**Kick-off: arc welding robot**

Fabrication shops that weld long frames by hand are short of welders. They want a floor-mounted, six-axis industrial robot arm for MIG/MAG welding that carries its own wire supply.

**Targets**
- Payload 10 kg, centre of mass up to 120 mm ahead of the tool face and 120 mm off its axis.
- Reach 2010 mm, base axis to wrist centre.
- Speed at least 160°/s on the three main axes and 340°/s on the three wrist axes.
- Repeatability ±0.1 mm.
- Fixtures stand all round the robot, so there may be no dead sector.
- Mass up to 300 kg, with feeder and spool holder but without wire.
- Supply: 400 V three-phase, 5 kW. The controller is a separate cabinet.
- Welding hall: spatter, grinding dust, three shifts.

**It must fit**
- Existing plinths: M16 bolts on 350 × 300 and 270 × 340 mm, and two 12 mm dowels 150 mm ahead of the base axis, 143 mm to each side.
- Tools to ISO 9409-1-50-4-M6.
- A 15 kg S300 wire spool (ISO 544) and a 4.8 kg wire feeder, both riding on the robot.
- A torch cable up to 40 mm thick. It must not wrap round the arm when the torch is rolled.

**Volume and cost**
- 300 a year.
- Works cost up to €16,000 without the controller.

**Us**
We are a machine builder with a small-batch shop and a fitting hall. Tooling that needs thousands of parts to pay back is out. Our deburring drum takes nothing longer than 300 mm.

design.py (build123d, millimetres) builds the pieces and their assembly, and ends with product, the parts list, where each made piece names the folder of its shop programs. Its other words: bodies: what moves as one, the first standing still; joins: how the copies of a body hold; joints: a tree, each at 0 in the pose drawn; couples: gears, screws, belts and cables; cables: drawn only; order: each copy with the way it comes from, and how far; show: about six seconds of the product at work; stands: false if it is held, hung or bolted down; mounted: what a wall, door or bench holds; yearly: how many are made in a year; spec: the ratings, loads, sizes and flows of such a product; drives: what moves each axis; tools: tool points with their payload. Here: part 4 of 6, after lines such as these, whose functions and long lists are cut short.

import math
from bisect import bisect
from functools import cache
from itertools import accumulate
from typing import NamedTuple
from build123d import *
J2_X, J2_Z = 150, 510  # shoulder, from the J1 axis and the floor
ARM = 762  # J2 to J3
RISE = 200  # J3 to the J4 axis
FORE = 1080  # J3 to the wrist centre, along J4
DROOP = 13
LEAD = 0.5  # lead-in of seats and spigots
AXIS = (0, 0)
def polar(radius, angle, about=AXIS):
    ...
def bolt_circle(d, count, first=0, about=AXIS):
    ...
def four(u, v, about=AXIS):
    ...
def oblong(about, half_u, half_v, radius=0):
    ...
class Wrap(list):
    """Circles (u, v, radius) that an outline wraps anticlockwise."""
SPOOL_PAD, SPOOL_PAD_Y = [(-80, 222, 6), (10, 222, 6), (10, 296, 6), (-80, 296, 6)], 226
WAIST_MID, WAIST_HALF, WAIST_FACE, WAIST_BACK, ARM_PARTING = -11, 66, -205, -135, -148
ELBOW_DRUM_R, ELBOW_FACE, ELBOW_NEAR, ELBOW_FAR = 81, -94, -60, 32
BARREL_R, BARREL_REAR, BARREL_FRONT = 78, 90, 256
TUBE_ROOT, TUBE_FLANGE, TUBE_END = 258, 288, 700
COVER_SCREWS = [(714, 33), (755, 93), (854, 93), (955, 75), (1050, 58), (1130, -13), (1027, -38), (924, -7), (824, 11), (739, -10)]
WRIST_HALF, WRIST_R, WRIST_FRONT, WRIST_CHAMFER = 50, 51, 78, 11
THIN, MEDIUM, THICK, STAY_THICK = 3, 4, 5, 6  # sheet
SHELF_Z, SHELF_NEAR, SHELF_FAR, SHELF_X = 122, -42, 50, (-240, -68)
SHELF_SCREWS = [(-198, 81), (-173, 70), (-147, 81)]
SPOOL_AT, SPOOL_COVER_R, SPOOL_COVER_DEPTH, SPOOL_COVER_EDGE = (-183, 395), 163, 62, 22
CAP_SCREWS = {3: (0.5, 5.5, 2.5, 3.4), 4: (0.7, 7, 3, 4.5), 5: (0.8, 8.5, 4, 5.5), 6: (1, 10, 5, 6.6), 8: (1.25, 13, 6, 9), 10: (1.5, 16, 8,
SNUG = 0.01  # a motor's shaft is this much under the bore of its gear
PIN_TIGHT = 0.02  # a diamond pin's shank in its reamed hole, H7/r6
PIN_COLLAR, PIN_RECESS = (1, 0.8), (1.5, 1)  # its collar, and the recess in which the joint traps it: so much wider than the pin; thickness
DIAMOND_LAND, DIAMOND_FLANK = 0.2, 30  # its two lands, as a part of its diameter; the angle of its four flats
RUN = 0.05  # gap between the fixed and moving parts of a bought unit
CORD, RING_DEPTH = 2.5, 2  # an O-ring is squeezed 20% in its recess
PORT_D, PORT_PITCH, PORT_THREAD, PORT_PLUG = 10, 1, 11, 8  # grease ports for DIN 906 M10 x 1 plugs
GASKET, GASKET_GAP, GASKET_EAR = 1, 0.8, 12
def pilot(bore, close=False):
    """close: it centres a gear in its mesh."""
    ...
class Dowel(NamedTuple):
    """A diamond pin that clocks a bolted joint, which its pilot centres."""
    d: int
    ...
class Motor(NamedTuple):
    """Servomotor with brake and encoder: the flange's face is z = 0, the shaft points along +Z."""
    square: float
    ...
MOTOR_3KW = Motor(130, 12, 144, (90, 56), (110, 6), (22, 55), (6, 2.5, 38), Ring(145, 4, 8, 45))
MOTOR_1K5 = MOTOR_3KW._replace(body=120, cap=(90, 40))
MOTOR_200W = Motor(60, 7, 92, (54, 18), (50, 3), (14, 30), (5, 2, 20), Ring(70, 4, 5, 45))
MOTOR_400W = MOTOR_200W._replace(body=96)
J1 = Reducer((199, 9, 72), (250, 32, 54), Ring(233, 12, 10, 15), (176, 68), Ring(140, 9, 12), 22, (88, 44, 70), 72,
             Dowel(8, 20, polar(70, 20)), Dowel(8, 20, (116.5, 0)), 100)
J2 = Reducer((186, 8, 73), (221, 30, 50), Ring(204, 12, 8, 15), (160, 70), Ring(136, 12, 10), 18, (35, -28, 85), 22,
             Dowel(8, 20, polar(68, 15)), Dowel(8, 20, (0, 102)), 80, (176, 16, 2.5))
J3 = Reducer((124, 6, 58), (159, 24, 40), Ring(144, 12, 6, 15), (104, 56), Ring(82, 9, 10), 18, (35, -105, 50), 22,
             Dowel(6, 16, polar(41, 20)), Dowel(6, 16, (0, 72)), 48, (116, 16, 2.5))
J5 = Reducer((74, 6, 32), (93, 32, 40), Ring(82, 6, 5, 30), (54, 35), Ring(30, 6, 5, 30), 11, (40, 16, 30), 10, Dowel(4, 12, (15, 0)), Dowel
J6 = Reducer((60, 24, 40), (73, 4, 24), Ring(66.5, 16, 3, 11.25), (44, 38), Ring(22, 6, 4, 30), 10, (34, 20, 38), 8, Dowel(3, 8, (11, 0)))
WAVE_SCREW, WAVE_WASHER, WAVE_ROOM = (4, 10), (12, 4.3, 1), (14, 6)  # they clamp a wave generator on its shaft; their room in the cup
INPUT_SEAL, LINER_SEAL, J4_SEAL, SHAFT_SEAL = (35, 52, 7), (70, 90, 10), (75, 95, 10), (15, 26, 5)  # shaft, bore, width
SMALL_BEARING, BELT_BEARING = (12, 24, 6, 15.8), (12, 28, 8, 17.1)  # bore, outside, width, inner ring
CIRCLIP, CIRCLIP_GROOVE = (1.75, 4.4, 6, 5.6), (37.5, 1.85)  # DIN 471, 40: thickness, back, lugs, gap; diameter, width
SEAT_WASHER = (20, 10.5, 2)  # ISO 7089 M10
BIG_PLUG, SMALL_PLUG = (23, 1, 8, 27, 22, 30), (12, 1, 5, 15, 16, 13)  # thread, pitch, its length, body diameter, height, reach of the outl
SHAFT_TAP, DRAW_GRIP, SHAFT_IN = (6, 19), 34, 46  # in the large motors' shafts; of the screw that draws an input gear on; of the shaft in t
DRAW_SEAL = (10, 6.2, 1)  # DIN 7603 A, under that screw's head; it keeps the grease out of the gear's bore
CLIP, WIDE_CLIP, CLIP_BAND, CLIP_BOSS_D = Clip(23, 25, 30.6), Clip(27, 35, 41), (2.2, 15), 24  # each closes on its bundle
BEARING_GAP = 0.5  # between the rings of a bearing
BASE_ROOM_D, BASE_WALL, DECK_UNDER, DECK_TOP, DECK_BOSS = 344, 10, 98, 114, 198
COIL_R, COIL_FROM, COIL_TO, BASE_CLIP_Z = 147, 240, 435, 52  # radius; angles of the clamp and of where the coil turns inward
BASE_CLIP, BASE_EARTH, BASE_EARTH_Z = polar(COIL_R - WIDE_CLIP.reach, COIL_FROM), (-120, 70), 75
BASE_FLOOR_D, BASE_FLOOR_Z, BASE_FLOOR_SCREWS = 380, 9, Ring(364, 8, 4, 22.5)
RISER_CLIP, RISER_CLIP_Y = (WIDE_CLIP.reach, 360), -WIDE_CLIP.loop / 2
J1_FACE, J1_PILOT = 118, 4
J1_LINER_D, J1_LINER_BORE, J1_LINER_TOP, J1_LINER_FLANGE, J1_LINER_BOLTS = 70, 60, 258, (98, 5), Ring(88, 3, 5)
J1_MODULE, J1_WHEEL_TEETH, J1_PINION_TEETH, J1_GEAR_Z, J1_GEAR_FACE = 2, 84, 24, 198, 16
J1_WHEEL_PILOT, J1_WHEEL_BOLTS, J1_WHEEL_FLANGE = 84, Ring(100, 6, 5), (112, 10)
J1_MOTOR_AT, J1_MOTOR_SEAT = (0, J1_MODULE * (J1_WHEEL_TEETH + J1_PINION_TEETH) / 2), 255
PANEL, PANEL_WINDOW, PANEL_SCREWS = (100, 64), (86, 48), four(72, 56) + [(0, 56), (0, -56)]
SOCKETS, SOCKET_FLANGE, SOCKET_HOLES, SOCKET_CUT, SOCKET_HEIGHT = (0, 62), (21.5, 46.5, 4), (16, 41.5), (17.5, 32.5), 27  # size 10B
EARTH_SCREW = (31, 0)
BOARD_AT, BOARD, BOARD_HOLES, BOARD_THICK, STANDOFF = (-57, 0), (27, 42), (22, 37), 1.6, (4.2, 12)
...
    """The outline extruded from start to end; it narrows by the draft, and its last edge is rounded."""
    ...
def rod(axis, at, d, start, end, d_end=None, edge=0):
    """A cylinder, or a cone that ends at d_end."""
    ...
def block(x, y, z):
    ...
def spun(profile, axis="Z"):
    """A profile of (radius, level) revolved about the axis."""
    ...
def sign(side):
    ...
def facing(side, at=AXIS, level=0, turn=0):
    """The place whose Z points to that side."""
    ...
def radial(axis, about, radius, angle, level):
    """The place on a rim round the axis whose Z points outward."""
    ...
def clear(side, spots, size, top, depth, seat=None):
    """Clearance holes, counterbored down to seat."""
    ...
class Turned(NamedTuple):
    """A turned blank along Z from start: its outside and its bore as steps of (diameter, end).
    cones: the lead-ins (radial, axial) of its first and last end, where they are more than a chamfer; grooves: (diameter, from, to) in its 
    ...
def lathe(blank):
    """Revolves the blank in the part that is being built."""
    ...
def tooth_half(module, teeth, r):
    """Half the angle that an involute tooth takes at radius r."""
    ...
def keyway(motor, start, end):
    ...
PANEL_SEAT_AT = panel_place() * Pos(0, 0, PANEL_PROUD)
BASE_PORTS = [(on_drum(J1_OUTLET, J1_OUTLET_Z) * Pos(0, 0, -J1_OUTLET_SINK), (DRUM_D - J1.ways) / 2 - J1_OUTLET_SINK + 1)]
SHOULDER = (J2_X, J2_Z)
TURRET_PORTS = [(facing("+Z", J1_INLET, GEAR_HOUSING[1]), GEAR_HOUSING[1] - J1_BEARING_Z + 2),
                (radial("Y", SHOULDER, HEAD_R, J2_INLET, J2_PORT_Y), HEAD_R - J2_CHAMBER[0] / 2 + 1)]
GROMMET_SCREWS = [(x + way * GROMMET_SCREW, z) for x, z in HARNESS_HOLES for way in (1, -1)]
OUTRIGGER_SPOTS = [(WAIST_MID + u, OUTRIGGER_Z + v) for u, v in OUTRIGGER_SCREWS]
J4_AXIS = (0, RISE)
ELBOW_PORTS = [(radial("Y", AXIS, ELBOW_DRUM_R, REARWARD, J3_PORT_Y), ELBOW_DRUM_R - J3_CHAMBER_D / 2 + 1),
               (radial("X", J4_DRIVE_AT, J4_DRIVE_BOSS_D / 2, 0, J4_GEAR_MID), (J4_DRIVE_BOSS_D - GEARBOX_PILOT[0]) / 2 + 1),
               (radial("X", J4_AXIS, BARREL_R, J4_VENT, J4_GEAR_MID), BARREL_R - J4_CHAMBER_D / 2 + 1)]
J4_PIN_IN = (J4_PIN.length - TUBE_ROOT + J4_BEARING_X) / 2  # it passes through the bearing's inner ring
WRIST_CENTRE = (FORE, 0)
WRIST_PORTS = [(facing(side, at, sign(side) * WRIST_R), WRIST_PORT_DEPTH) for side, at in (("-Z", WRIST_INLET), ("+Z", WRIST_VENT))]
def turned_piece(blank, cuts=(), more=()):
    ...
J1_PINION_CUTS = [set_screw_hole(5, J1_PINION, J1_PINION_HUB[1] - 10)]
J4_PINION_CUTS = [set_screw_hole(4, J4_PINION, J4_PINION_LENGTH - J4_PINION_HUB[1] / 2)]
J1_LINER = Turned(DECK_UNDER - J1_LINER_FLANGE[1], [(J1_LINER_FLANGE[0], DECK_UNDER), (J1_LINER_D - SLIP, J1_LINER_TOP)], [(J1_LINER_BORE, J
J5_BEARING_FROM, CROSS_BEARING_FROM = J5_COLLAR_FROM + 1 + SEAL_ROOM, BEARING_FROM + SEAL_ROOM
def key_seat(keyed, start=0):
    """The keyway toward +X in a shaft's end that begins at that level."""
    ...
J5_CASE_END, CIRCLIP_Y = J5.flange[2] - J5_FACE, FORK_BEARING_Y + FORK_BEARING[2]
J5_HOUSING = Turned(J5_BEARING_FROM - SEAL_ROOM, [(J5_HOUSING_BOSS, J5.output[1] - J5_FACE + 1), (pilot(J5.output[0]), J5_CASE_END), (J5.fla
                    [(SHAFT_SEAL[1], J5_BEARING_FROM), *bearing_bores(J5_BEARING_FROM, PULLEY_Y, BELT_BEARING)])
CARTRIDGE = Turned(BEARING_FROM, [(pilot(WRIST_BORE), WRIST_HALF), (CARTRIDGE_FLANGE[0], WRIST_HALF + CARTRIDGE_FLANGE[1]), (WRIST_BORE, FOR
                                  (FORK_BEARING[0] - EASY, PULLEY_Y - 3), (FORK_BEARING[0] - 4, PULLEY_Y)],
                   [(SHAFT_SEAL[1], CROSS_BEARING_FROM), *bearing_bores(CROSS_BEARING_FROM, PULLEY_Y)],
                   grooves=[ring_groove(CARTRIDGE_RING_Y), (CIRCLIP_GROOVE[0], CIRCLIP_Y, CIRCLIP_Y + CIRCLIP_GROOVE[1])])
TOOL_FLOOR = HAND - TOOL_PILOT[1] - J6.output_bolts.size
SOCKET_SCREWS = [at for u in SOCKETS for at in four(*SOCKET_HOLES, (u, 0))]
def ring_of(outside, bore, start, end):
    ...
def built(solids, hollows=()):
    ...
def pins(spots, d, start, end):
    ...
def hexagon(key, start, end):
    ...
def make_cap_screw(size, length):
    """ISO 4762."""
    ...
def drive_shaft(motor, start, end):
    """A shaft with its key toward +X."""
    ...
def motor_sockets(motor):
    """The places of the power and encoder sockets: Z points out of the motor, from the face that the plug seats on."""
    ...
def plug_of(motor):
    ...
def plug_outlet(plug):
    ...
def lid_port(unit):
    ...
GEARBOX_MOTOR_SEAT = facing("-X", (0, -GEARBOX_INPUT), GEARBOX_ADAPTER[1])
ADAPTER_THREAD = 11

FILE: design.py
def make_gearbox_case():
    """The output is along +Z from the flange's face; the motor stands toward +X."""
    (square, thick), (d, length), (back, face), motor = GEARBOX_FLANGE, GEARBOX_BODY, GEARBOX_ADAPTER, MOTOR_400W
    neck, inlet, half = GEARBOX_NECK_D / 2, (0, -GEARBOX_INPUT), motor.square / 2
    return built([slab("Z", oblong(AXIS, square / 2, square / 2, 6), 0, -thick), rod("Z", AXIS, pilot(GEARBOX_PILOT[0]), 0, GEARBOX_PILOT[1], edge=LEAD), rod("Z", AXIS, d, -thick, -length, edge=2),
                  rod("Z", AXIS, GEARBOX_NECK_D - 4, -length, -GEARBOX_INPUT), rod("X", inlet, GEARBOX_NECK_D, back, -neck, edge=3), slab("X", oblong(inlet, half, half, 5), back, face)],
                 [rod("Z", AXIS, GEARBOX_CORE_D + 2 * RUN, -GEARBOX_INPUT, -3), rod("Z", AXIS, GEARBOX_SHAFT.shaft[0] + 3 * RUN, -4, GEARBOX_PILOT[1]),
                  rod("X", inlet, GEARBOX_CORE_D + 2 + 2 * RUN, 5 - neck - RUN, face - motor.spigot[1] - 4 + RUN), rod("X", inlet, motor.shaft[0] + 8, back, face),
                  rod("X", inlet, motor.spigot[0], face - motor.spigot[1] - 1, face),
                  *pins(GEARBOX_BOLTS.spots(), CAP_SCREWS[GEARBOX_BOLTS.size][3], -thick, 0), rod("Z", GEARBOX_PIN.at, GEARBOX_PIN.d + SNUG, -thick, 0),
                  *[GEARBOX_MOTOR_SEAT * pin for pin in pins(motor.bolts.spots(), motor.bolts.size, 0, ADAPTER_THREAD + 1)]])


def make_gearbox_output():
    return built([*drive_shaft(GEARBOX_SHAFT, -5, GEARBOX_SHAFT.shaft[1]), rod("Z", AXIS, GEARBOX_CORE_D, GEARBOX_CORE_D / 2 + 1.5 - GEARBOX_INPUT, -3 - RUN)])


def make_gearbox_input():
    """Along +Z from the motor's face."""
    start, end, floor = MOTOR_400W.spigot[1] + 4, GEARBOX_ADAPTER[1] + GEARBOX_NECK_D / 2 - 5, MOTOR_400W.shaft[1] + 1
    return built([rod("Z", AXIS, GEARBOX_CORE_D + 2, start, end)], [rod("Z", AXIS, MOTOR_400W.shaft[0], start, floor) + keyway(MOTOR_400W, start, floor)])


def ball_row(bearing, play=0):
    """The balls are drawn as one ring, with the outer race"""
    bore, outside, width, _ = bearing
    return Solid.make_torus((bore + outside) / 4, (outside - bore) / 8 + play, Plane.XY.offset(width / 2))


def make_inner_ring(bearing):
    bore, _, width, inner = bearing
    return built([ring_of(inner, bore, 0, width)], [ball_row(bearing, RUN)])


def make_outer_ring(bearing):
    _, outside, width, inner = bearing
    return built([turned_piece(Turned(0, [(outside, width)], [(inner + BEARING_GAP, width)])), ball_row(bearing)])


def make_roller_outer_ring():
    _, inner, outside = J4_BEARING
    width = BARREL_FRONT - J4_BEARING_X
    return turned_piece(Turned(0, [(pilot(outside, close=True), width)], [(inner + 2 * RUN, width)]), [clear("+Z", J4_OUTER_BOLTS.spots(), 5, width, width + 1, width - J4_SINK)])


def make_roller_inner_ring():
    bore, inner, _ = J4_BEARING
    width = TUBE_ROOT - J4_BEARING_X
    return turned_piece(Turned(0, [(inner, width)], [(bore, width)]), [clear("+Z", J4_INNER_BOLTS.spots(), J4_INNER_BOLTS.size, width, width + 1)], pins([J4_PIN.at], J4_PIN.d + SNUG, 0, width))


def make_seal(seal):
    """DIN 3760 A: the air side is z = 0."""
    shaft, bore, w = seal
    r, h = shaft / 2, (bore - shaft) / 2
    case = [(r + a * h, b * w) for a, b in [(0.93, 0), (1, 0.1), (1, 0.9), (0.93, 1), (0.74, 1), (0.74, 0.28)]]
    lip = [(r + a * w, b * w) for a, b in [(0.3, 0.28), (0.36, 0.88), (0.23, 0.95), (0, 0.72), (0.2, 0.28), (0.22, 0)]]
    return built([spun(case + lip)])

def make_mitre_gear():
    """The pitch cone's apex is the origin; a tooth and the keyway point along +X, the set screw along +Y."""
    m, pitch, lean = MITRE_MODULE, MITRE_MODULE * MITRE_TEETH / 2, math.sqrt(0.5)
    cone = pitch / lean
    toe = 1 - MITRE_FACE / cone
    heel = lambda height, scale=1: (scale * (pitch + height * lean), scale * (pitch - height * lean))
    back = heel(-1.7 * m)
    blank = [(MITRE_BORE / 2, heel(-1.25 * m, toe)[1]), heel(-1.25 * m, toe), heel(m, toe), heel(m), back, (MITRE_HUB / 2, back[1]), (MITRE_HUB / 2, MITRE_BACK), (MITRE_BORE / 2, MITRE_BACK)]
    virtual = MITRE_TEETH / lean
    flank = [(cone + k * m, math.pi / virtual - tooth_half(m, virtual, cone + k * m) + 0.002) for k in (-1.25, -0.6, 0, 0.5, 1.2)]
    corners = [(r * math.cos(a) - cone, way * r * math.sin(a)) for way in (1, -1) for r, a in flank[::way]]
    gap = Solid.make_loft([Wire.make_polygon([(heel(h, s)[0], s * across, heel(h, s)[1]) for h, across in corners]) for s in (toe - 0.05, 1.05)], ruled=True)
    return built([spun(blank)], [*[Rot(0, 0, (k + 0.5) * 360 / MITRE_TEETH) * gap for k in range(MITRE_TEETH)],
                                 keyway(MITRE_KEY, 0, MITRE_BACK), rod("Y", (0, MITRE_SCREW), 3, 0, MITRE_HUB / 2 + 0.5)])


PITCH_R = PULLEY_TEETH * BELT_PITCH / (2 * math.pi)


def make_pulley(motor=None):
    """Its hub is outermost, its keyway along +X and its set screw along +Y. On a motor it has two flanges;
    on a shaft it has no outer one, so that the belt slides on."""
    (hub_d, _), (flange, thick), (depth, width) = PULLEY_HUB, PULLEY_FLANGE, PULLEY_GROOVE
    r, length, teeth_to = PITCH_R - BELT_LAND, PULLEY_END - PULLEY_Y, TEETH_FROM + PULLEY_FACE
    groove = slab("Z", [(r + 1, width / 2, 0), (r - depth, width / 2, 1.4), (r - depth, -width / 2, 1.4), (r + 1, -width / 2, 0)], TEETH_FROM, teeth_to)
    toothed = rod("Z", AXIS, 2 * r, TEETH_FROM, teeth_to).cut(*[Rot(0, 0, k * 360 / PULLEY_TEETH) * groove for k in range(PULLEY_TEETH)])
    flanges = [rod("Z", AXIS, flange, z, z + thick) for z in [TEETH_FROM - thick] + [teeth_to] * bool(motor)]
    bore = rod("Z", AXIS, (motor or PULLEY_KEY).shaft[0], 0, length) + keyway(motor or PULLEY_KEY, 0, length)
    return built([toothed, *flanges, rod("Z", AXIS, hub_d, teeth_to, length), rod("Z", AXIS, hub_d if motor else COLLAR_D, 0, TEETH_FROM)],
                 [bore, rod("Y", (0, PULLEY_SCREW), 4, 0, hub_d / 2 + 0.5)])


def make_belt(span):
    """Round pulleys at the origin and at x = -span."""
    def point(s, height):
        half = span + math.pi * PITCH_R
        way, s = (1, s % (2 * half)) if s % (2 * half) < half else (-1, s % half)
        if s < half - span:
            u, v = polar(PITCH_R + height, math.degrees(s / PITCH_R) - 90)
        else:
            u, v = half - span - s, PITCH_R + height
        return way * (u + span / 2) - span / 2, way * v

    tooth = [(-u, depth) for u, depth in BELT_TOOTH] + BELT_TOOTH[::-1]
    inside = [point(k * BELT_PITCH + u, 0.04 - BELT_LAND - depth) for k in range(round(2 * span / BELT_PITCH) + PULLEY_TEETH) for u, depth in tooth]
    back = rim("Z", Wrap([(0, 0, PITCH_R + BELT_BACK), (-span, 0, PITCH_R + BELT_BACK)]), 0)
    with BuildPart() as belt:
        extrude(Face(back, [Wire.make_polygon(inside)]), BELT_WIDTH, dir=(0, 0, 1))
    return belt.part


def make_buffer():
    return built([rod("Z", AXIS, BUFFER_D, 0, BUFFER_H, edge=2), rod("Z", AXIS, BUFFER_STUD[0], 0, -BUFFER_STUD[1])])


def make_o_ring(bore):
    with BuildPart() as ring:
        Torus((bore + CORD) / 2, CORD / 2)
    return ring.part


def make_grease_plug():
    # DIN 906: the thread, which seals by its taper of 1 in 16, is drawn straight
    r, c = PORT_D / 2, 0.6 * PORT_PITCH
    return built([spun([(0, -PORT_PLUG), (r - c, -PORT_PLUG), (r, c - PORT_PLUG), (r, -c), (r - c, 0), (0, 0)])], [hexagon(5, -4, 0)])


def slit_bush(hole_d, length):
    """Slit to each of its holes; it grips the four wrist cables."""
    holes = [rod("Z", at, d, 0, length) for at, d in zip(four(BUSH_PITCH, BUSH_PITCH), (SMALL_POWER_D, SMALL_POWER_D, SMALL_SIGNAL_D, SMALL_SIGNAL_D))]
    return turned_piece(Turned(0, [(hole_d + BUSH_GRIP, length)]), more=holes)


def make_spout_plug():
    """A cup that is closed toward the mouth."""
    _, length, wall, throat = SPOUT_PLUG
    d = throat + BUSH_GRIP
    return turned_piece(Turned(0, [(d, length)]), more=pins([AXIS], d - 2 * wall, wall, length))


def make_cable_sleeve():
    return slit_bush(WRIST_CABLE_HOLE[1], CABLE_SLEEVE[1] - CABLE_SLEEVE[0])


def make_cable_bush():
    return slit_bush(CABLE_WAY[1], CABLE_BUSH[1] - CABLE_BUSH[0])


def make_grommet():
    """A split frame whose rubber insert grips the sleeved loom."""
    *half, height = GROMMET
    return built([slab("Z", oblong(AXIS, *half, 6), 0, height, edge=1.5)], [rod("Z", AXIS, CLIP.bore, 0, height), *pins([(GROMMET_SCREW, 0), (-GROMMET_SCREW, 0)], CAP_SCREWS[5][3], 0, height)])


def make_dowel(pin, shank):
    """Shank and collar are round; the head is relieved to two lands, toward +Y and -Y."""
    r, head, c, slope = (pin.d + PIN_TIGHT) / 2, pilot(pin.d) / 2, pin.d / 10, math.tan(math.radians(DIAMOND_FLANK))
    point, collar, foot = head + DIAMOND_LAND * head / slope, (pin.d + PIN_COLLAR[0]) / 2, shank - PIN_RECESS[1]
    neck = foot + PIN_COLLAR[1]
    with BuildPart() as piece:
        add(spun([(0, 0), (r - c, 0), (r, c), (r, foot), (collar, foot), (collar, neck), (head, neck), (head, pin.length - c), (head - c, pin.length), (0, pin.length)]))
        with BuildSketch(Plane.XY.offset(neck)):
            Circle(pin.d)
            Polygon((point * slope, 0), (0, point), (-point * slope, 0), (0, -point), align=None, mode=Mode.SUBTRACT)
        extrude(amount=pin.length - neck, mode=Mode.SUBTRACT)
    return piece.part


def make_washer(size):
    outside, bore, thick = size
    return built([ring_of(outside, bore, 0, thick)])


def make_key(keyed):
    """DIN 6885 A; it lies along X on z = 0."""
    width, _, length = keyed.key
    with BuildPart() as key:
        with BuildSketch():
            SlotOverall(length, width)
        extrude(amount=width)
        chamfer(key.faces().sort_by(Axis.Z)[0].edges() + key.faces().sort_by(Axis.Z)[-1].edges(), KEY_CHAMFER)
    return key.part


def make_preload_spring(bearing):
    """One turn of wavy strip with a gap; its middle is z = 0."""
    (height, width, waves), thick, r = PRELOAD_SPRING, PRELOADS[bearing][0], (bearing[1] - SPRING_PLAY) / 2
    edges = [Edge.make_spline([Vector(*polar(radius, a), (height - thick) / 2 * math.sin(math.radians(waves * a)) - thick / 2) for a in range(5, 360, 5)]) for radius in (r - width, r)]
    return built([Solid.extrude(Face.make_surface_from_curves(*edges), (0, 0, thick))])


def make_insulating_bush():
    d, length, collar, thick = INSULATING_BUSH
    return built([ring_of(d, 6.2, 0, length), ring_of(collar, 6.2, -thick, 0)])


def make_circlip():
    """DIN 471."""
    (thick, back, lug, gap), r = CIRCLIP, CIRCLIP_GROOVE[0] / 2
    across = (gap + lug - 1) / 2
    with BuildPart() as ring:
        with BuildSketch() as flat:
            with Locations((0, 0.2 * back)):
                Circle(r + 0.8 * back)
            with Locations((0, -r)):
                Rectangle(gap + 2 * (lug - 1), 2 * lug)
            Circle(r + lug, mode=Mode.INTERSECT)
            Circle(r, mode=Mode.SUBTRACT)
            with Locations((0, -r)):
                Rectangle(gap, 3 * lug, mode=Mode.SUBTRACT)
            with Locations((across, 1 - r - lug / 1.6), (-across, 1 - r - lug / 1.6)):
                Circle(1.25, mode=Mode.SUBTRACT)
        extrude(flat.sketch, thick)
    return ring.part


def make_clip(clip):
    """Its screw is on the origin; the bundle runs along Y."""
    thick, width = CLIP_BAND
    loop = (-clip.reach, clip.loop / 2)
    return built([rod("Y", loop, clip.loop, -width / 2, width / 2), slab("Z", [(-clip.reach, -width / 2, 0), (width / 2, -width / 2, 6), (width / 2, width / 2, 6), (-clip.reach, width / 2, 0)], 0, thick)],
                 [rod("Y", loop, clip.bore, -width, width), rod("Z", AXIS, 6.4, 0, thick)])


SOCKET_BACK = -MEDIUM - 12


def make_socket():
    (u, v, thick), (cut_u, cut_v) = SOCKET_FLANGE, SOCKET_CUT
    housing = slab("Z", oblong(AXIS, u, cut_v + 4, 4), 0, SOCKET_HEIGHT) - slab("Z", oblong(AXIS, cut_u + 1, cut_v + 1, 2), 12, SOCKET_HEIGHT)
    return built([slab("Z", oblong(AXIS, u, v, 4), 0, thick), housing, slab("Z", oblong(AXIS, cut_u - 0.5, cut_v - 0.5, 2), SOCKET_BACK, SOCKET_HEIGHT - 4),
                  *[rod("X", (way * 22, 16), 6, -u - 3, u + 3) - rod("X", (way * 22, 16), 7, 1 - u, u - 1) for way in (1, -1)]], pins(four(*SOCKET_HOLES), CAP_SCREWS[4][3], 0, thick))


def make_standoff():
    return built([ring_of(STANDOFF[0], 3, 0, STANDOFF[1])])


FEEDER_SOCKET_AT = facing("+Y", FEEDER_SOCKET, FEEDER_FRAME[1][1], 180)


def make_feeder():
    (frame, sides), (case, (near, far)), (rolls, roll_z, roll_d) = FEEDER_FRAME, FEEDER_CASE, FEEDER_ROLLS
    (motor_at, motor_d, rear, front), (outlet, bore, end), (clamp, low, high) = FEEDER_MOTOR, FEEDER_OUTLET, FEEDER_CLAMP
    (ribs, rib, foot), (flutes, flute), (grip, *gripped) = FEEDER_RIBS, KNOB_FLUTES, FEEDER_KNOB[-1]
    pancake = Pos(0, *motor_at) * spun([(0, rear), (motor_d / 2 - 8, rear + 4, 10), (motor_d / 2, rear + 12, 4), (motor_d / 2, front, 2), (0, front)], "X")
    screws = [rod("Y", at, d, far, near - proud, edge=0.5) for at in FEEDER_CASE_SCREWS for d, proud in ((FEEDER_EAR_D, 0.5), (CAP_SCREWS[3][1], 3.5))]
    sockets = [facing("-Y", at, near) * hexagon(CAP_SCREWS[3][2], 1.5, 4) for at in FEEDER_CASE_SCREWS]
    grips = [groove for x in FEEDER_KNOBS for groove in pins(bolt_circle(grip + flute / 2, flutes, 0, (x, 0)), flute, gripped[0] + 3, gripped[1])]
    return built([slab("Y", frame, *sides), slab("Y", case, far, near, edge=1.5), *screws, *[block((x, x + rib), (sides[0] - rib, sides[0]), (foot, high)) for x in ribs],
                  FEEDER_SOCKET_AT * rod("Z", AXIS, SMALL_PLUG[0], -1, SMALL_PLUG[2]), pancake, rod("X", motor_at, 30, front, case[-1][0]), *[rod("Y", (x, roll_z), roll_d, -12, 16) for x in rolls], block(rolls, (-9, 13), (roll_z, roll_z + 24)),
                  *[rod("Z", (x, 0), *step) for x in FEEDER_KNOBS for step in [(5, roll_z - 2, FEEDER_KNOB[0][1]), *FEEDER_KNOB]],
                  rod("X", J4_AXIS, outlet, frame[-2][0], end), rod("Z", (clamp, 0), 11, CLAMP_NUT[2], high), rod("Z", (clamp, 0), 7, low, high), block((clamp - 12, end), (-7, 7), (RISE - 19, RISE)),
                  Pos(clamp, 0) * hexagon(*CLAMP_NUT), *[rod("X", at, FEEDER_PIN_D, front, case[-1][0] + 4, edge=1) for at in FEEDER_TIES], *[rod("Y", at, FEEDER_PIN_D, 18, -15, edge=1) for at in FEEDER_PIVOTS]],
                 [rod("X", J4_AXIS, bore, end - 34, end), block((end - 14, end), (-15, 15), (RISE - 1.5, RISE + 1.5)), *pins(FEEDER_SCREWS, 6, FEEDER_Z, FEEDER_Z + 14), *sockets, *grips,
                  *[rod("Y", at, FEEDER_FACE_HOLES[1], near, near + 4) for at in FEEDER_FACE_HOLES[0]]])


def make_weld_stud():
    return built([rod("Z", AXIS, SPOOL_STUD[0], 0, SPOOL_STUD[1]), rod("Z", AXIS, SPOOL_STUD_FOOT[0], 0, SPOOL_STUD_FOOT[1])])


SPINDLE_END, SPINDLE_NOSE = 2 * SPOOL_MID, SPOOL_COVER_PLAY + SPOOL_COVER_WALL + FOAM_SQUEEZED
SPOOL_FROM, SPOOL_TO, HUB_END = SPOOL_MID - SPOOL[1] / 2, SPOOL_MID + SPOOL[1] / 2, SPINDLE_END - SPINDLE_NOSE


def make_spindle():
    """The fixed part of the spool hub: a nose at each end centres a cover half."""
    flange, thick = SPINDLE_FLANGE
    return built([rod("Z", AXIS, SPOOL_COVER_HOLE - 0.4, 0, SPINDLE_END), rod("Z", AXIS, flange, SPINDLE_NOSE, SPINDLE_NOSE + thick), rod("Z", AXIS, SPINDLE_D, SPINDLE_NOSE, HUB_END),
                  rod("Z", AXIS, flange, HUB_END - thick, HUB_END), rod("Z", AXIS, SPOOL_NUT_THREAD, SPINDLE_END, SPINDLE_END + 15)],
                 [rod("Z", AXIS, SPOOL_STUD[0], 0, SPOOL_STUD[1] + 3), rod("Z", AXIS, SPOOL_STUD_FOOT[0] + 1, 0, SPOOL_STUD_FOOT[1] + 0.5)])


def make_hub_sleeve():
    """Its pin stands in the spool's driving hole, so that the hub's brake holds the spool."""
    (flange, thick), (radius, d, depth) = SPINDLE_FLANGE, SPOOL_DRIVE
    with BuildPart() as sleeve:
        lathe(Turned(SPINDLE_NOSE + thick, [(HUB_FLANGE_D, SPOOL_FROM), (HUB_D, SPOOL_TO - 2), (HUB_THREAD[0], HUB_END)], [(SPINDLE_D + 2 * RUN, HUB_END - thick), (flange + 1, HUB_END)]))
        add(rod("Z", (radius, 0), d - 0.5, SPOOL_FROM, SPOOL_FROM + depth - 3, edge=1))
    return sleeve.part


def make_hub_nut():
    height = HUB_END - SPOOL_TO
    return built([ring_of(HUB_NUT_D, HUB_THREAD[0], 0, height)], pins(bolt_circle(HUB_NUT_D + 6, 8), 14, 0, height))


def make_spool():
    (d, width, bore), (radius, drive, depth) = SPOOL, SPOOL_DRIVE
    return turned_piece(Turned(0, [(d, 5), (d - 24, width - 5), (d, width)], [(bore, width)]), more=pins([(radius, 0)], drive, 0, depth))


def make_foam_washer():
    return built([ring_of(FOAM_WASHER[0], SPOOL_COVER_HOLE, -FOAM_WASHER[1] / 2, FOAM_WASHER[1] / 2)])


def make_spool_nut():
    d, collar, height = SPOOL_NUT
    return built([rod("Z", AXIS, collar, 0, height / 2), rod("Z", AXIS, d, height / 2, height, edge=3)],
                 [rod("Z", AXIS, SPOOL_NUT_THREAD, 0, 18), *pins(bolt_circle(1.12 * d, 7), 0.3 * d, height / 2, height)])


def make_earth_nut():
    """ISO 4032 M6."""
    return built([hexagon(10, 0, 5.2)], [rod("Z", AXIS, 6, 0, 5.2)])


TAG_THICK, TAG_END = 0.8, (0, 24, 2.6)


def make_earth_tag():
    return built([rod("Z", AXIS, 11, 0, TAG_THICK), block((-2.5, 2.5), (0, 14), (0, TAG_THICK)), rod("Y", (0, TAG_END[2]), 5, 12, TAG_END[1])], [rod("Z", AXIS, 6.4, 0, TAG_THICK)])


# ================================================================ places
WORLD = Location()
ON_ARM = Pos(J2_X, 0, J2_Z)
ON_ELBOW = ON_ARM * Pos(0, 0, ARM)
ON_FOREARM = ON_ELBOW * Pos(0, 0, RISE)
ON_WRIST = ON_FOREARM * Pos(FORE, 0, 0) * Rot(0, DROOP, 0)
ON_PANEL = PANEL_SEAT_AT * Pos(0, 0, GASKET_GAP)
SQUEEZED = Pos(0, 0, (GASKET_GAP - GASKET) / 2)  # a gasket on its seat
REAR_SEAT, LID_PLACE = ON_FOREARM * facing("-X", AXIS, BARREL_REAR), ON_FOREARM * facing("+X", LID_MID, BAY_FRONT)
BATTERY_LID_TOP = MEDIUM + GASKET_GAP + THIN

J1_MESH = 180 / J1_PINION_TEETH
J5_SLOPE, J6_SLOPE = [math.degrees(math.asin(WRIST_MOTOR_Z / span)) for span in (J5_SPAN, J6_SPAN)]
J1_AT = facing("+Z", AXIS, J1_FACE)
J2_AT = facing("-Y", SHOULDER, J2_FACE)
J3_AT = ON_ELBOW * facing("-Y", AXIS, J3_FACE)
J5_AT = ON_FOREARM * facing("-Y", WRIST_CENTRE, J5_FACE)
J6_AT = ON_WRIST * facing("-X", AXIS, J6_FACE)
GEARBOX_AT = ON_ELBOW * facing("+X", J4_DRIVE_AT, J4_DRIVE_SEAT)
J4_BEARING_AT = ON_FOREARM * facing("+X", AXIS, J4_BEARING_X)
J1_PINION_AT = facing("+Z", J1_MOTOR_AT, J1_GEAR_Z - 1, J1_MESH)
J4_PINION_AT = ON_ELBOW * facing("-X", J4_DRIVE_AT, J4_GEAR_X + J4_GEAR_FACE + 1)
J5_SHAFT_AT = ON_FOREARM * facing("-Y", WRIST_CENTRE, 0, -J5_SLOPE)
CROSS_SHAFT_AT = ON_FOREARM * facing("+Y", WRIST_CENTRE, 0, J6_SLOPE)
J6_MESH = 180 / MITRE_TEETH + DROOP - J6_SLOPE
J6_SHAFT_AT = ON_WRIST * facing("+X", AXIS, 0, J6_MESH)
SPOOL_HUB_AT = facing("+Y", SPOOL_AT, SPOOL_PAD_Y + THICK)
CONDUIT_WAY = -35
BASE_CLIP_AT = facing("-Z", BASE_CLIP, BASE_CLIP_Z, 180 - COIL_FROM)
TURRET_CLIP_AT = facing("+Y", TURRET_CLIP, TURRET_CLIP_Y)
CLIP_SPACER_AT = ON_ELBOW * facing("+Y", ELBOW_CLIP, ELBOW_CLIP_Y)
ELBOW_CLIP_AT = CLIP_SPACER_AT * Pos(0, 0, CLIP_SPACER[2])
RISER_CLIP_AT = facing("+Y", RISER_CLIP, RISER_CLIP_Y)
OUTRIGGER_AT = ON_ARM * Pos(WAIST_MID, 0, OUTRIGGER_Z) * Rot(0, 180, 0)
ARM_CLIP_AT = ON_ARM * facing("-Z", OUTRIGGER_END, OUTRIGGER_Z, -17)
BOARD_PLACE = ON_PANEL * facing("-Z", BOARD_AT, BATTERY_LID_TOP - STANDOFF[1])
EARTH_TAG_AT, BASE_TAG_AT, ARM_TAG_AT = ON_PANEL * facing("-Z", EARTH_SCREW, 0), facing("-Z", BASE_EARTH, BASE_EARTH_Z, 90), ON_ARM * facing("+Y", ARM_EARTH, ARM_EARTH_Y, 90)
FEEDER_PLUG_AT = ON_ELBOW * FEEDER_SOCKET_AT
GREASE_PLUGS = dict(zip(("J1 inlet", "J2 inlet", "J3 inlet", "J4 inlet", "J4 vent", "J1 outlet", "wrist inlet", "wrist vent", "J2 outlet", "J3 outlet"), [
    *[(body, frame * place) for body, frame, ports in (("turret", WORLD, TURRET_PORTS), ("elbow", ON_ELBOW, ELBOW_PORTS), ("base", WORLD, BASE_PORTS), ("wrist", ON_WRIST, WRIST_PORTS)) for place, _ in ports],
    ("arm", J2_AT * lid_port(J2)), ("arm", J3_AT * lid_port(J3))]))
LINER_SCREW_PLACE = ON_FOREARM * radial("X", AXIS, LINER_POCKET[1] + LINER_SCREW[1], *LINER_SCREW_AT)
INSULATORS = [ON_ELBOW * Pos(x, (near + far) / 2, SHELF_Z) for (x, near), (_, far) in zip(FEEDER_SCREWS[::2], FEEDER_SCREWS[1::2])]
FOAM_WASHERS = [SPOOL_HUB_AT * Pos(0, 0, level) for level in (SPINDLE_NOSE - FOAM_SQUEEZED / 2, HUB_END + FOAM_SQUEEZED / 2)]


def in_recess(side, at, level):
    return facing(side, at, level - sign(side) * RING_DEPTH / 2)


FACE_RINGS = [in_recess("+Z", AXIS, J1_FACE), in_recess("-Y", SHOULDER, J2_FACE)]
FLANGE_RINGS = [ON_ELBOW * in_recess("-X", J4_DRIVE_AT, J4_DRIVE_SEAT), J5_AT * in_recess("+Z", AXIS, J5.flange[2])]
SLEEVE_RINGS = [ON_WRIST * facing("+Y", AXIS, CARTRIDGE_RING_Y), ON_WRIST * facing("+X", AXIS, SLEEVE_RING_X)]
SHAFT_SEALS = [shaft * facing("-Z", AXIS, housing.start + SHAFT_SEAL[2]) for shaft, housing in ((J5_SHAFT_AT, J5_HOUSING), (CROSS_SHAFT_AT, CARTRIDGE))]
WAVE_WASHERS = [J5_SHAFT_AT * facing("-Z", AXIS, J5.input[1] - J5_FACE), J6_SHAFT_AT * Pos(0, 0, J6_FACE - J6.input[1])]
DRAW_SEALS = [place * Pos(0, 0, unit.input[1] + SHAFT_IN + DRAW_GRIP) for place, unit in ((J2_AT, J2), (J3_AT, J3))]


class Mount(NamedTuple):
    """A motor in its place: how far case and rotor are turned, and the way that each of its two plugs points."""
    kind: str
    motor: Motor
    body: str
    seat: Location
    case_turn: float
    rotor_turn: float
    outlets: tuple

    def case(self):
        return self.seat * Rot(0, 0, self.case_turn)

    def rotor(self):
        return self.seat * Rot(0, 0, self.rotor_turn)

    def plugs(self):
        seats = [Plane(self.case() * socket) for socket in motor_sockets(self.motor)]
        return [Plane(seat.origin, x_dir=way, z_dir=seat.z_dir).location for seat, way in zip(seats, self.outlets)]


BACK = (-1, 0, 0)
MOUNTS = {
    "J1": Mount("Heavy motor", MOTOR_3KW, "turret", facing("-Z", J1_MOTOR_AT, J1_MOTOR_SEAT), 180, -J1_MESH, ((0, -1, 0), (0, -1, 0))),
    "J2": Mount("Heavy motor", MOTOR_3KW, "turret", facing("-Y", SHOULDER, J2_MOTOR_SEAT), 180, 0, ((0, 0, -1), (0, 0, -1))),
    "J3": Mount("J3 motor", MOTOR_1K5, "elbow", ON_ELBOW * facing("-Y", AXIS, ELBOW_FAR), -90, 0, ((-4, 9, 0), BACK)),
    "J4": Mount("J4 motor", MOTOR_400W, "elbow", GEARBOX_AT * GEARBOX_MOTOR_SEAT, 90, 0, ((0, 0, -1), (0, 0, -1))),
    "J5": Mount("Wrist motor", MOTOR_200W, "forearm", ON_FOREARM * facing("-Y", J5_MOTOR_AT, -MOTOR_WALL), 90, -J5_SLOPE, (BACK, BACK)),
    "J6": Mount("Wrist motor", MOTOR_200W, "forearm", ON_FOREARM * facing("+Y", J6_MOTOR_AT, MOTOR_WALL), -90, J6_SLOPE, (BACK, BACK)),
}
HEAVY, WRIST_MOTORS = [MOUNTS["J1"], MOUNTS["J2"]], [MOUNTS["J5"], MOUNTS["J6"]]
MOTOR_PULLEYS = [mount.rotor() * Pos(0, 0, PULLEY_Y - MOTOR_WALL) for mount in WRIST_MOTORS]
SHAFT_PULLEYS = [shaft * Pos(0, 0, PULLEY_Y) for shaft in (J5_SHAFT_AT, CROSS_SHAFT_AT)]

BELT_FROM = TEETH_FROM + (PULLEY_FACE - BELT_WIDTH) / 2
SMALL_BEARINGS = [J5_SHAFT_AT * Pos(0, 0, J5_BEARING_FROM), *[CROSS_SHAFT_AT * Pos(0, 0, level) for level in (CROSS_BEARING_FROM, PULLEY_Y - SMALL_BEARING[2])],
                  *[J6_SHAFT_AT * Pos(0, 0, level) for level in (BEARING_FROM, SLEEVE_END - SMALL_BEARING[2])]]
BELT_BEARING_AT = J5_SHAFT_AT * Pos(0, 0, PULLEY_Y - BELT_BEARING[2])
SPACERS = {"J5": (J5_SHAFT_AT, J5_BEARING_FROM + SMALL_BEARING[2], PULLEY_Y - BELT_BEARING[2]), "Cross": (CROSS_SHAFT_AT, CROSS_BEARING_FROM + SMALL_BEARING[2], PULLEY_Y - SMALL_BEARING[2]),
           "J6": (J6_SHAFT_AT, BEARING_FROM + SMALL_BEARING[2], SLEEVE_END - SMALL_BEARING[2])}  # shaft, from, to
PRELOAD_SPRINGS = [shaft * Pos(0, 0, end - SPRING_GAP / 2) for shaft, _, end in SPACERS.values()]


def in_keyway(shaft, keyed, start):
    return shaft * facing("+X", (0, start + KEY_LAND + keyed.key[2] / 2), key_seat(keyed).floor, 90)


MITRE_KEYS = [in_keyway(shaft, MITRE_KEY, SHAFT_FROM) for shaft in (CROSS_SHAFT_AT, J6_SHAFT_AT)]
PULLEY_KEYS = [in_keyway(shaft, PULLEY_KEY, PULLEY_Y) for shaft in (J5_SHAFT_AT, CROSS_SHAFT_AT)]


def spacer(name):
    shaft, start, end = SPACERS[name]
    return shaft * Pos(0, 0, start) * make_washer((COLLAR_D, SPACER_BORE, end - start))


class Pinned(NamedTuple):
    """A dowel whose middle lies at that level of the frame; it is pressed into its host from that side.
    Its lands lie across the line to the pilot, so that it holds the angle and leaves the distance free."""
    pin: Dowel
    body: str
    host: str
    frame: Location
    side: str
    level: float = 0
    pressed_in: float = 0  # if not by half its length

    def shank(self):
        return self.pressed_in or self.pin.length / 2

    def place(self):
        foot = spot(self.side, self.pin.at, self.level - sign(self.side) * self.pin.length / 2)
        return self.frame * Plane(foot, x_dir=spot(self.side, self.pin.at, 0), z_dir=spot(self.side, AXIS, sign(self.side))).location

    def placed(self):
        return self.place() * make_dowel(self.pin, self.shank())


DOWELS = {
    "J1 carrier dowel": Pinned(J1.output_pin, "base", "Base", J1_AT, "+Z"),
    "J1 case dowel": Pinned(J1.case_pin, "turret", "Turret", J1_AT, "-Z", J1.flange[2]),
    "J2 carrier dowel": Pinned(J2.output_pin, "turret", "Turret", J2_AT, "+Z"),
    "J2 case dowel": Pinned(J2.case_pin, "arm", "Lower arm", J2_AT, "-Z", J2.flange[2]),
    "J3 carrier dowel": Pinned(J3.output_pin, "elbow", "Elbow", J3_AT, "+Z"),
    "J3 case dowel": Pinned(J3.case_pin, "arm", "Lower arm", J3_AT, "-Z", J3.flange[2]),
    "J4 dowel": Pinned(J4_PIN, "forearm", "Forearm tube", ON_FOREARM, "-X", (J4_BEARING_X + TUBE_ROOT) / 2, J4_PIN_IN),
    "J4 gearbox dowel": Pinned(GEARBOX_PIN, "elbow", "Elbow", GEARBOX_AT, "-Z"),
    "Fork dowel": Pinned(FORK_PIN, "forearm", "Forearm tube", ON_FOREARM, "+X", TUBE_END + FORK_PILOT[1]),
    "J5 case dowel": Pinned(J5.case_pin, "forearm", "Fork", J5_AT, "+Z", J5.flange[1]),
    "J5 output dowel": Pinned(J5.output_pin, "wrist", "Wrist", ON_WRIST, "-Y", J5_FACE),
    "Flange dowel": Pinned(J6.output_pin, "flange", "Tool flange", J6_AT, "+Z"),
}


class Screws(NamedTuple):
    """Cap screws that are driven from one side, their heads seated at that level."""
    size: int
    length: int
    body: str
    frame: Location
    side: str
    spots: list
    level: float

    def places(self):
        return [self.frame * facing(self.side, at, self.level) for at in self.spots]

    def placed(self):
        return [place * make_cap_screw(self.size, self.length) for place in self.places()]


def motor_screws(joint, length):
    mount = MOUNTS[joint]
    return Screws(mount.motor.bolts.size, length, mount.body, mount.seat, "-Z", mount.motor.bolts.spots(), -mount.motor.flange)


# The cap screws are of class 12.9; in aluminium they are tightened as class 8.8.
# The feeder screws get 3 N m only, which puts 13 MPa on the collars of their bushes. Screws through a gasket are drawn up until it is 0.8 thick, at about 1 N m.
# All of them, the set screws, the buffers and the spool spindle go in with thread locker, the grease plugs with thread sealant.
# The input screws get 8 N m, on their copper rings. The seat of the J4 bearing and both faces of its inner ring get anaerobic flange sealant, which closes the gear chamber
SCREWS = {
    "J1 carrier screw": Screws(12, 40, "base", WORLD, "-Z", J1.output_bolts.spots(), DECK_UNDER),
    "J1 liner screw": Screws(5, 16, "base", WORLD, "-Z", J1_LINER_BOLTS.spots(), J1_LINER.start),
    "J1 case screw": Screws(10, 35, "turret", J1_AT, "-Z", J1.case_bolts.spots(), J1.flange[1]),
    "J1 wheel screw": Screws(5, 25, "J1 input", WORLD, "+Z", J1_WHEEL_BOLTS.spots(), J1_GEAR_Z + J1_GEAR_FACE),
    "J1 motor screw": motor_screws("J1", 25),
    "J2 carrier screw": Screws(10, 40, "turret", WORLD, "+Y", J2.output_bolts.spots(SHOULDER), J2_SCREW_SEAT),
    "J2 case screw": Screws(8, 35, "arm", J2_AT, "-Z", J2.case_bolts.spots(), J2.flange[1]),
    "J2 input screw": Screws(SHAFT_TAP[0], 50, "J2 rotor", DRAW_SEALS[0], "+Z", [AXIS], DRAW_SEAL[2]),
    "J3 input screw": Screws(SHAFT_TAP[0], 50, "J3 rotor", DRAW_SEALS[1], "+Z", [AXIS], DRAW_SEAL[2]),
    "J2 motor screw": motor_screws("J2", 25),
    "J3 carrier screw": Screws(10, 35, "elbow", ON_ELBOW, "+Y", J3.output_bolts.spots(), J3_SCREW_SEAT + SEAT_WASHER[2]),
    "J3 case screw": Screws(6, 30, "arm", J3_AT, "-Z", J3.case_bolts.spots(), J3.flange[1]),
    "J3 motor screw": motor_screws("J3", 30),
    "J4 bearing screw": Screws(5, 30, "elbow", ON_FOREARM, "+X", J4_OUTER_BOLTS.spots(), BARREL_FRONT - J4_SINK),
    "J4 gear screw": Screws(J4_INNER_BOLTS.size, 70, "forearm", ON_FOREARM, "-X", J4_INNER_BOLTS.spots(), J4_GEAR_X),
    "J4 gearbox screw": Screws(GEARBOX_BOLTS.size, 16, "elbow", GEARBOX_AT, "-Z", GEARBOX_BOLTS.spots(), -GEARBOX_FLANGE[1]),
    "J4 motor screw": motor_screws("J4", 16),
    "Rear cover screw": Screws(4, 12, "elbow", ON_ELBOW, "-X", REAR_SCREWS + GEARBOX_COVER_SCREWS, BARREL_REAR - GASKET_GAP - THIN),
    "Side cover screw": Screws(4, 30, "elbow", ON_ELBOW, "-Y", SIDE_SCREWS, SIDE_SCREW_SEAT),
    "Fork screw": Screws(6, 25, "forearm", ON_FOREARM, "+X", FORK_BOLTS, FORK_BACK),
    "J5 case screw": Screws(5, 25, "forearm", ON_FOREARM, "-Y", J5.case_bolts.spots(WRIST_CENTRE), -J5_CASE_END - J5_HOUSING_FLANGE),
    "J5 output screw": Screws(5, 16, "wrist", ON_WRIST, "+Y", J5.output_bolts.spots(), J5_SCREW_SEAT),
    "J5 wave screw": Screws(*WAVE_SCREW, "J5 input", WAVE_WASHERS[0], "+Z", [AXIS], WAVE_WASHER[2]),
    "J6 wave screw": Screws(*WAVE_SCREW, "J6 input", WAVE_WASHERS[1], "+Z", [AXIS], WAVE_WASHER[2]),
    "Cartridge screw": Screws(4, 12, "wrist", ON_WRIST, "+Y", CARTRIDGE_BOLTS.spots(), WRIST_HALF + CARTRIDGE_FLANGE[1]),
    "J6 case screw": Screws(3, 40, "wrist", J6_AT, "-Z", J6.case_bolts.spots(), J6.flange[1]),
    "Tool flange screw": Screws(4, 12, "flange", ON_WRIST, "+X", J6.output_bolts.spots(), TOOL_FLOOR),
    "J5 motor screw": motor_screws("J5", 12),
    "J6 motor screw": motor_screws("J6", 12),
    "J5 plate screw": Screws(4, 12, "forearm", MOUNTS["J5"].seat, "+Z", four(*MOTOR_PLATE_SCREWS), THICK),
    "J6 plate screw": Screws(4, 12, "forearm", MOUNTS["J6"].seat, "+Z", four(*MOTOR_PLATE_SCREWS), THICK),
    "Near cover screw": Screws(4, 25, "forearm", ON_FOREARM, "-Y", COVER_SCREWS, -COVER_SCREW_SEAT),
    "Far cover screw": Screws(4, 25, "forearm", ON_FOREARM, "+Y", COVER_SCREWS, COVER_SCREW_SEAT),
    "Bay lid screw": Screws(4, 12, "forearm", ON_FOREARM, "+X", four(*LID_SCREWS, LID_MID), BAY_FRONT + GASKET_GAP + THIN),
    "Connector plate screw": Screws(5, 12, "base", ON_PANEL, "+Z", PANEL_SCREWS, MEDIUM),
    "Connector screw": Screws(4, 8, "base", ON_PANEL, "+Z", SOCKET_SCREWS, MEDIUM + SOCKET_FLANGE[2]),
    "Earth screw": Screws(6, 16, "base", EARTH_TAG_AT, "+Z", [AXIS], TAG_THICK),
    "Base earth screw": Screws(6, 12, "base", BASE_TAG_AT, "+Z", [AXIS], TAG_THICK),
    "Arm earth screw": Screws(6, 12, "arm", ARM_TAG_AT, "+Z", [AXIS], TAG_THICK),
    "Battery lid screw": Screws(5, 16, "base", ON_PANEL, "+Z", BATTERY_SCREWS, BATTERY_LID_TOP),
    "Board screw": Screws(3, 6, "base", BOARD_PLACE, "+Z", four(*BOARD_HOLES), BOARD_THICK),
    "Base clip screw": Screws(6, 12, "base", BASE_CLIP_AT, "+Z", [AXIS], CLIP_BAND[0]),
    "Turret clip screw": Screws(6, 12, "turret", TURRET_CLIP_AT, "+Z", [AXIS], CLIP_BAND[0]),
    "Riser clip screw": Screws(6, 12, "turret", RISER_CLIP_AT, "+Z", [AXIS], CLIP_BAND[0]),
    "Grommet screw": Screws(5, 25, "arm", ON_ARM, "+Y", GROMMET_SCREWS, WAIST_BACK + GROMMET[2]),
    "Outrigger screw": Screws(6, 16, "arm", ON_ARM, "+Y", OUTRIGGER_SPOTS, OUTRIGGER_Y + THICK),
    "Arm clip screw": Screws(6, 10, "arm", ARM_CLIP_AT, "+Z", [AXIS], CLIP_BAND[0]),
    "Base floor screw": Screws(BASE_FLOOR_SCREWS.size, 10, "base", WORLD, "-Z", BASE_FLOOR_SCREWS.spots(), BASE_FLOOR_Z - THIN),
    "Elbow clip screw": Screws(6, 45, "elbow", ELBOW_CLIP_AT, "+Z", [AXIS], CLIP_BAND[0]),
    "Stay screw": Screws(8, 20, "elbow", ON_ELBOW, "-Y", STAY_SCREWS, STAY_Y - STAY_THICK),
    "Shelf screw": Screws(6, 10, "elbow", ON_ELBOW, "-Y", SHELF_SCREWS, SHELF_NEAR),
    "Feeder screw": Screws(6, 20, "elbow", ON_ELBOW, "-Z", FEEDER_SCREWS, FEEDER_BUSH_Z - INSULATING_BUSH[3] - FEEDER_WASHER[2]),
    "Spool arm screw": Screws(8, 16, "turret", WORLD, "+Y", SPOOL_BOLTS, SPOOL_PAD_Y + THICK),
}


def on_key(place, motor, level):
    return place * facing("+X", (0, level), motor.shaft[0] / 2 + motor.key[1] + 5)


J1_SET_SCREW = on_key(J1_PINION_AT, MOTOR_3KW, J1_PINION_CUTS[0].spots[0][1])
J4_SET_SCREW = on_key(J4_PINION_AT, GEARBOX_SHAFT, J4_PINION_CUTS[0].spots[0][1])
PULLEY_SET_SCREWS = [*[at * facing("+Y", (0, PULLEY_SCREW), pilot(PULLEY_BORE) / 2 + 5) for at in SHAFT_PULLEYS],
                     *[at * facing("+Y", (0, PULLEY_SCREW), (MOTOR_200W.shaft[0] - SNUG) / 2 + 5) for at in MOTOR_PULLEYS]]
MITRE_SET_SCREWS = [at * facing("+Y", (0, MITRE_SCREW), pilot(MITRE_BORE) / 2 + 5) for at in (CROSS_SHAFT_AT, J6_SHAFT_AT)]


# ================================================================ harness
# A route is a list of corners (body, point); the cable rounds each one. A third entry says how far from the corner its bend begins.
def corners(body, frame, *points):
    return [(body, (frame * Pos(*point)).position) for point in points]


def trims(route, widest=90):
    """How far from each corner its bend begins."""
    legs = [b[1] - a[1] for a, b in zip(route, route[1:])]
    wanted = [0, *(corner[2] if corner[2:] else widest * math.tan(math.radians(a.get_angle(b)) / 2) for corner, a, b in zip(route[1:], legs, legs[1:])), 0]
    share = [min(1, 0.96 * leg.length / (a + b + 1e-6)) for leg, a, b in zip(legs, wanted, wanted[1:])]
    return [0, *(trim * min(a, b) for trim, a, b in zip(wanted[1:], share, share[1:])), 0]


def beside(route, across, up):
    """The route of one cable in a loom that starts level, so far from the loom's middle; their bends are concentric."""
    ways = [(b[1] - a[1]).normalized() for a, b in zip(route, route[1:])]
    offset, out = Vector(0, 0, 1).cross(ways[0]) * across + Vector(0, 0, up), []
    for (body, point, *_), trim, come, go in zip(route, trims(route), ways[:1] + ways, ways + ways[-1:]):
        middle = come + go
        shift = -offset.dot(middle) / come.dot(middle)
        out.append((body, point + offset + come * shift, *[trim + shift] * (trim > 1)))
        offset -= middle * (2 * offset.dot(middle) / middle.dot(middle))
    return out


def cable(d, finish, route):
    legs = [(b[1] - a[1]).normalized() for a, b in zip(route, route[1:])]
    stations = []
    for (body, point, *_), trim, come, go in zip(route, trims(route), legs[:1] + legs, legs + legs[-1:]):
        stations += [(body, point - come * trim, come), (body, point + go * trim, go)] if trim > 1 else [(body, point, go)]
    return {"d": d, "finish": finish, "through": [[body, [round(v, 2) for v in at], [round(v, 3) for v in way]] for body, at, way in stations]}


def clip_run(body, place, before, after):
    return corners(body, place, *[(-CLIP.reach, along, CLIP.loop / 2) for along in (before, CLIP_BAND[1] / 2, -CLIP_BAND[1] / 2, -after)])


def on_arm(*points):
    return corners("arm", ON_ARM, *[(WAIST_MID, y, z) for y, z in points])


def on_elbow(*points):
    return corners("elbow", ON_ELBOW, *points)


def on_turret(*points):
    return corners("turret", WORLD, *points)


def in_coil(angle, *points):
    """Points (outward, onward, z), counted from that angle round J1."""
    return corners("base", Rot(0, 0, angle), *points)


ARM_MIDDLE, GROMMET_TOP = -174, WAIST_BACK + GROMMET[2]
LOOM_Z, COIL_Z = BASE_CLIP_Z - WIDE_CLIP.loop / 2, BASE_FLOOR_Z + WIDE_CLIP.bore / 2 + 0.5
(_, LOW_HOLE), (_, HIGH_HOLE) = HARNESS_HOLES
LOOM_LANE, POWER_LANE, SIGNAL_LANE = (-5.4, 0), (10.6, 5.5), (2.6, 13.9)  # in the two wide clamps
LOOM_RING, LOOM_CABLES = 8.5, [6, SMALL_POWER_D, SMALL_SIGNAL_D, SMALL_POWER_D, SMALL_SIGNAL_D, SMALL_POWER_D, SMALL_SIGNAL_D, 6, 3.4]  # round the loom's core
# Between the base's clamp and the turret's, 1.1 m of sleeved bundle takes the 185 degrees of J1: 170 degrees a metre, less what the coil takes by winding.
COIL_STEP = (COIL_TO - COIL_FROM) / 4
COIL = [(*corner, COIL_R / 2) for k in range(4) for corner in in_coil(COIL_FROM + (k + 0.5) * COIL_STEP, (COIL_R / math.cos(math.radians(COIL_STEP / 2)), 0, COIL_Z))]
TWIST = [*in_coil(COIL_FROM, (COIL_R, -CLIP_BAND[1] / 2, LOOM_Z), (COIL_R, CLIP_BAND[1] / 2, LOOM_Z)), *COIL,
         *in_coil(COIL_TO, (COIL_R, 36, COIL_Z), (120, 108, COIL_Z), (11, 92, COIL_Z), (-14, 30, 58), (-5, -11, 102), (0, 0, 214)),
         *on_turret(*[(0, 0, RISER_CLIP[1] + rise) for rise in (-CLIP_BAND[1] / 2, CLIP_BAND[1] / 2)])]
RISER = [*in_coil(COIL_FROM, (COIL_R, -30, LOOM_Z)), *TWIST, *on_turret((0, 0, RISER_CLIP[1] + 30))]
# The loops at J2 and J3 are clamped at both ends and sleeved against spatter. Each is 60 or more longer than the taut way round the motor at the worse end of the range.
TURRET_RUN, ARM_RUN, ELBOW_RUN = clip_run("turret", TURRET_CLIP_AT, 26, 70), clip_run("arm", ARM_CLIP_AT, 50, 70), clip_run("elbow", ELBOW_CLIP_AT, 120, 44)
J2_LOOP = [*TURRET_RUN[1:], *on_turret((-70, 200, 600)), *corners("arm", ON_ARM, (-175, 215, 310), (-70, 70, 285)), *on_arm((-50, LOW_HOLE), (GROMMET_TOP, LOW_HOLE), (WAIST_BACK, LOW_HOLE))]
J3_LOOP = [*ARM_RUN[1:], *corners("arm", ON_ARM, (-120, 205, 400), (-165, 200, 500), (-215, 310, 630)), *on_elbow((-190, 200, -50)), *ELBOW_RUN[:-1]]
CROSSING = [*on_arm((WAIST_BACK, HIGH_HOLE), (GROMMET_TOP, HIGH_HOLE), (-80, HIGH_HOLE)), ARM_RUN[0]]
LOOM = [*beside(RISER, *LOOM_LANE), TURRET_RUN[0], *J2_LOOP, *on_arm((ARM_MIDDLE, LOW_HOLE), (ARM_MIDDLE, HIGH_HOLE)), *CROSSING, *J3_LOOP, ELBOW_RUN[-1], *on_elbow((-70, 80, 79))]


def from_base(socket, u, v, lead=60):
    return corners("base", ON_PANEL, (SOCKETS[socket] + u, v, MEDIUM + SOCKET_BACK), (SOCKETS[socket] + u, v, MEDIUM + SOCKET_BACK - lead))


def into_plug(joint, which, lead):
    mount = MOUNTS[joint]
    outlet = plug_outlet(plug_of(mount.motor))
    return corners(mount.body, mount.plugs()[which], outlet + Vector(lead, 0, 0), outlet)


def through_forearm(k):
    """Up through the elbow's bush, out into the side cover and back, which is the slack for J4; then along the J4 liner, and under the top of the tube to the motor bay."""
    (x, y), (mouth_y, mouth_z) = [four(BUSH_PITCH, BUSH_PITCH, at)[k] for at in (WRIST_CABLE_HOLE[0], CABLE_WAY[0])]
    out, back, lane, gap = 111 + 8 * k, 125 + 8 * k, CABLE_LANES[k], (J4_WAY_D - CABLE_SLOT) / 2
    return [*corners("elbow", ON_FOREARM, (0, 78 - 7 * k, -129), *[(x, y, z - RISE) for z in (71, *CABLE_SLEEVE, RISE - 41)], (out, -42, -27), (out, -112, -22), (back, -112, 22), (back, -46, 24)),
            *corners("forearm", ON_FOREARM, (back, *polar(gap + 6, lane + 20)), *[(along, *polar(gap, lane)) for along in (LINER_COLLARS[0][0] - 12, LINER_COLLARS[0][0], LINER_COLLARS[1][1], TUBE_FLANGE + 30)],
                     (420, mouth_y, mouth_z + 6), (TUBE_END - 60, mouth_y, mouth_z))], (mouth_y, mouth_z)


def to_wrist(k):
    """The J5 leads pass behind the J6 motor. The J6 leads make a loop, so that they can be plugged in with their motor out of the bay."""
    joint, which = ("J5", "J6")[k // 2], k % 2
    route, (y, z) = through_forearm((0, 3, 1, 2)[k])
    plug = into_plug(joint, which, 22 if joint == "J5" else 25 + 11 * which)
    x, _, level = plug[0][1] - ON_FOREARM.position
    if joint == "J5":
        x = FORK_BACK + 17 + y
        bay = [(x, y, z), (x, -59, level), ((J5_MOTOR_AT[0] + J6_MOTOR_AT[0]) / 2, -59, level)]
    else:
        other, back = level + math.copysign(41 - 8 * which, WRIST_MOTOR_Z - level), x - 17 * (1 - which)
        bay = [(back, y, z), (back, 20, other), (back, 59, other), (x, 59, level)]
    return route + corners("forearm", ON_FOREARM, *bay) + plug


def loom(k, short=0):
    """The core of the loom, or one of the cables round it."""
    angle = 360 * (sum(LOOM_CABLES[:k]) - LOOM_CABLES[k - 1] / 2) / sum(LOOM_CABLES)
    return beside(LOOM, *polar(LOOM_RING * bool(k), angle))[:len(LOOM) - short]


def sleeved(route, span):
    start = route.index(span[0])
    return beside(route, 0, 0)[start:start + len(span)]


def into_tag(body, place):
    return corners(body, place, (0, TAG_END[1] + 14, TAG_END[2]), TAG_END)


POWER, SIGNAL, EARTH = "black rubber", "dark grey plastic", "green plastic"
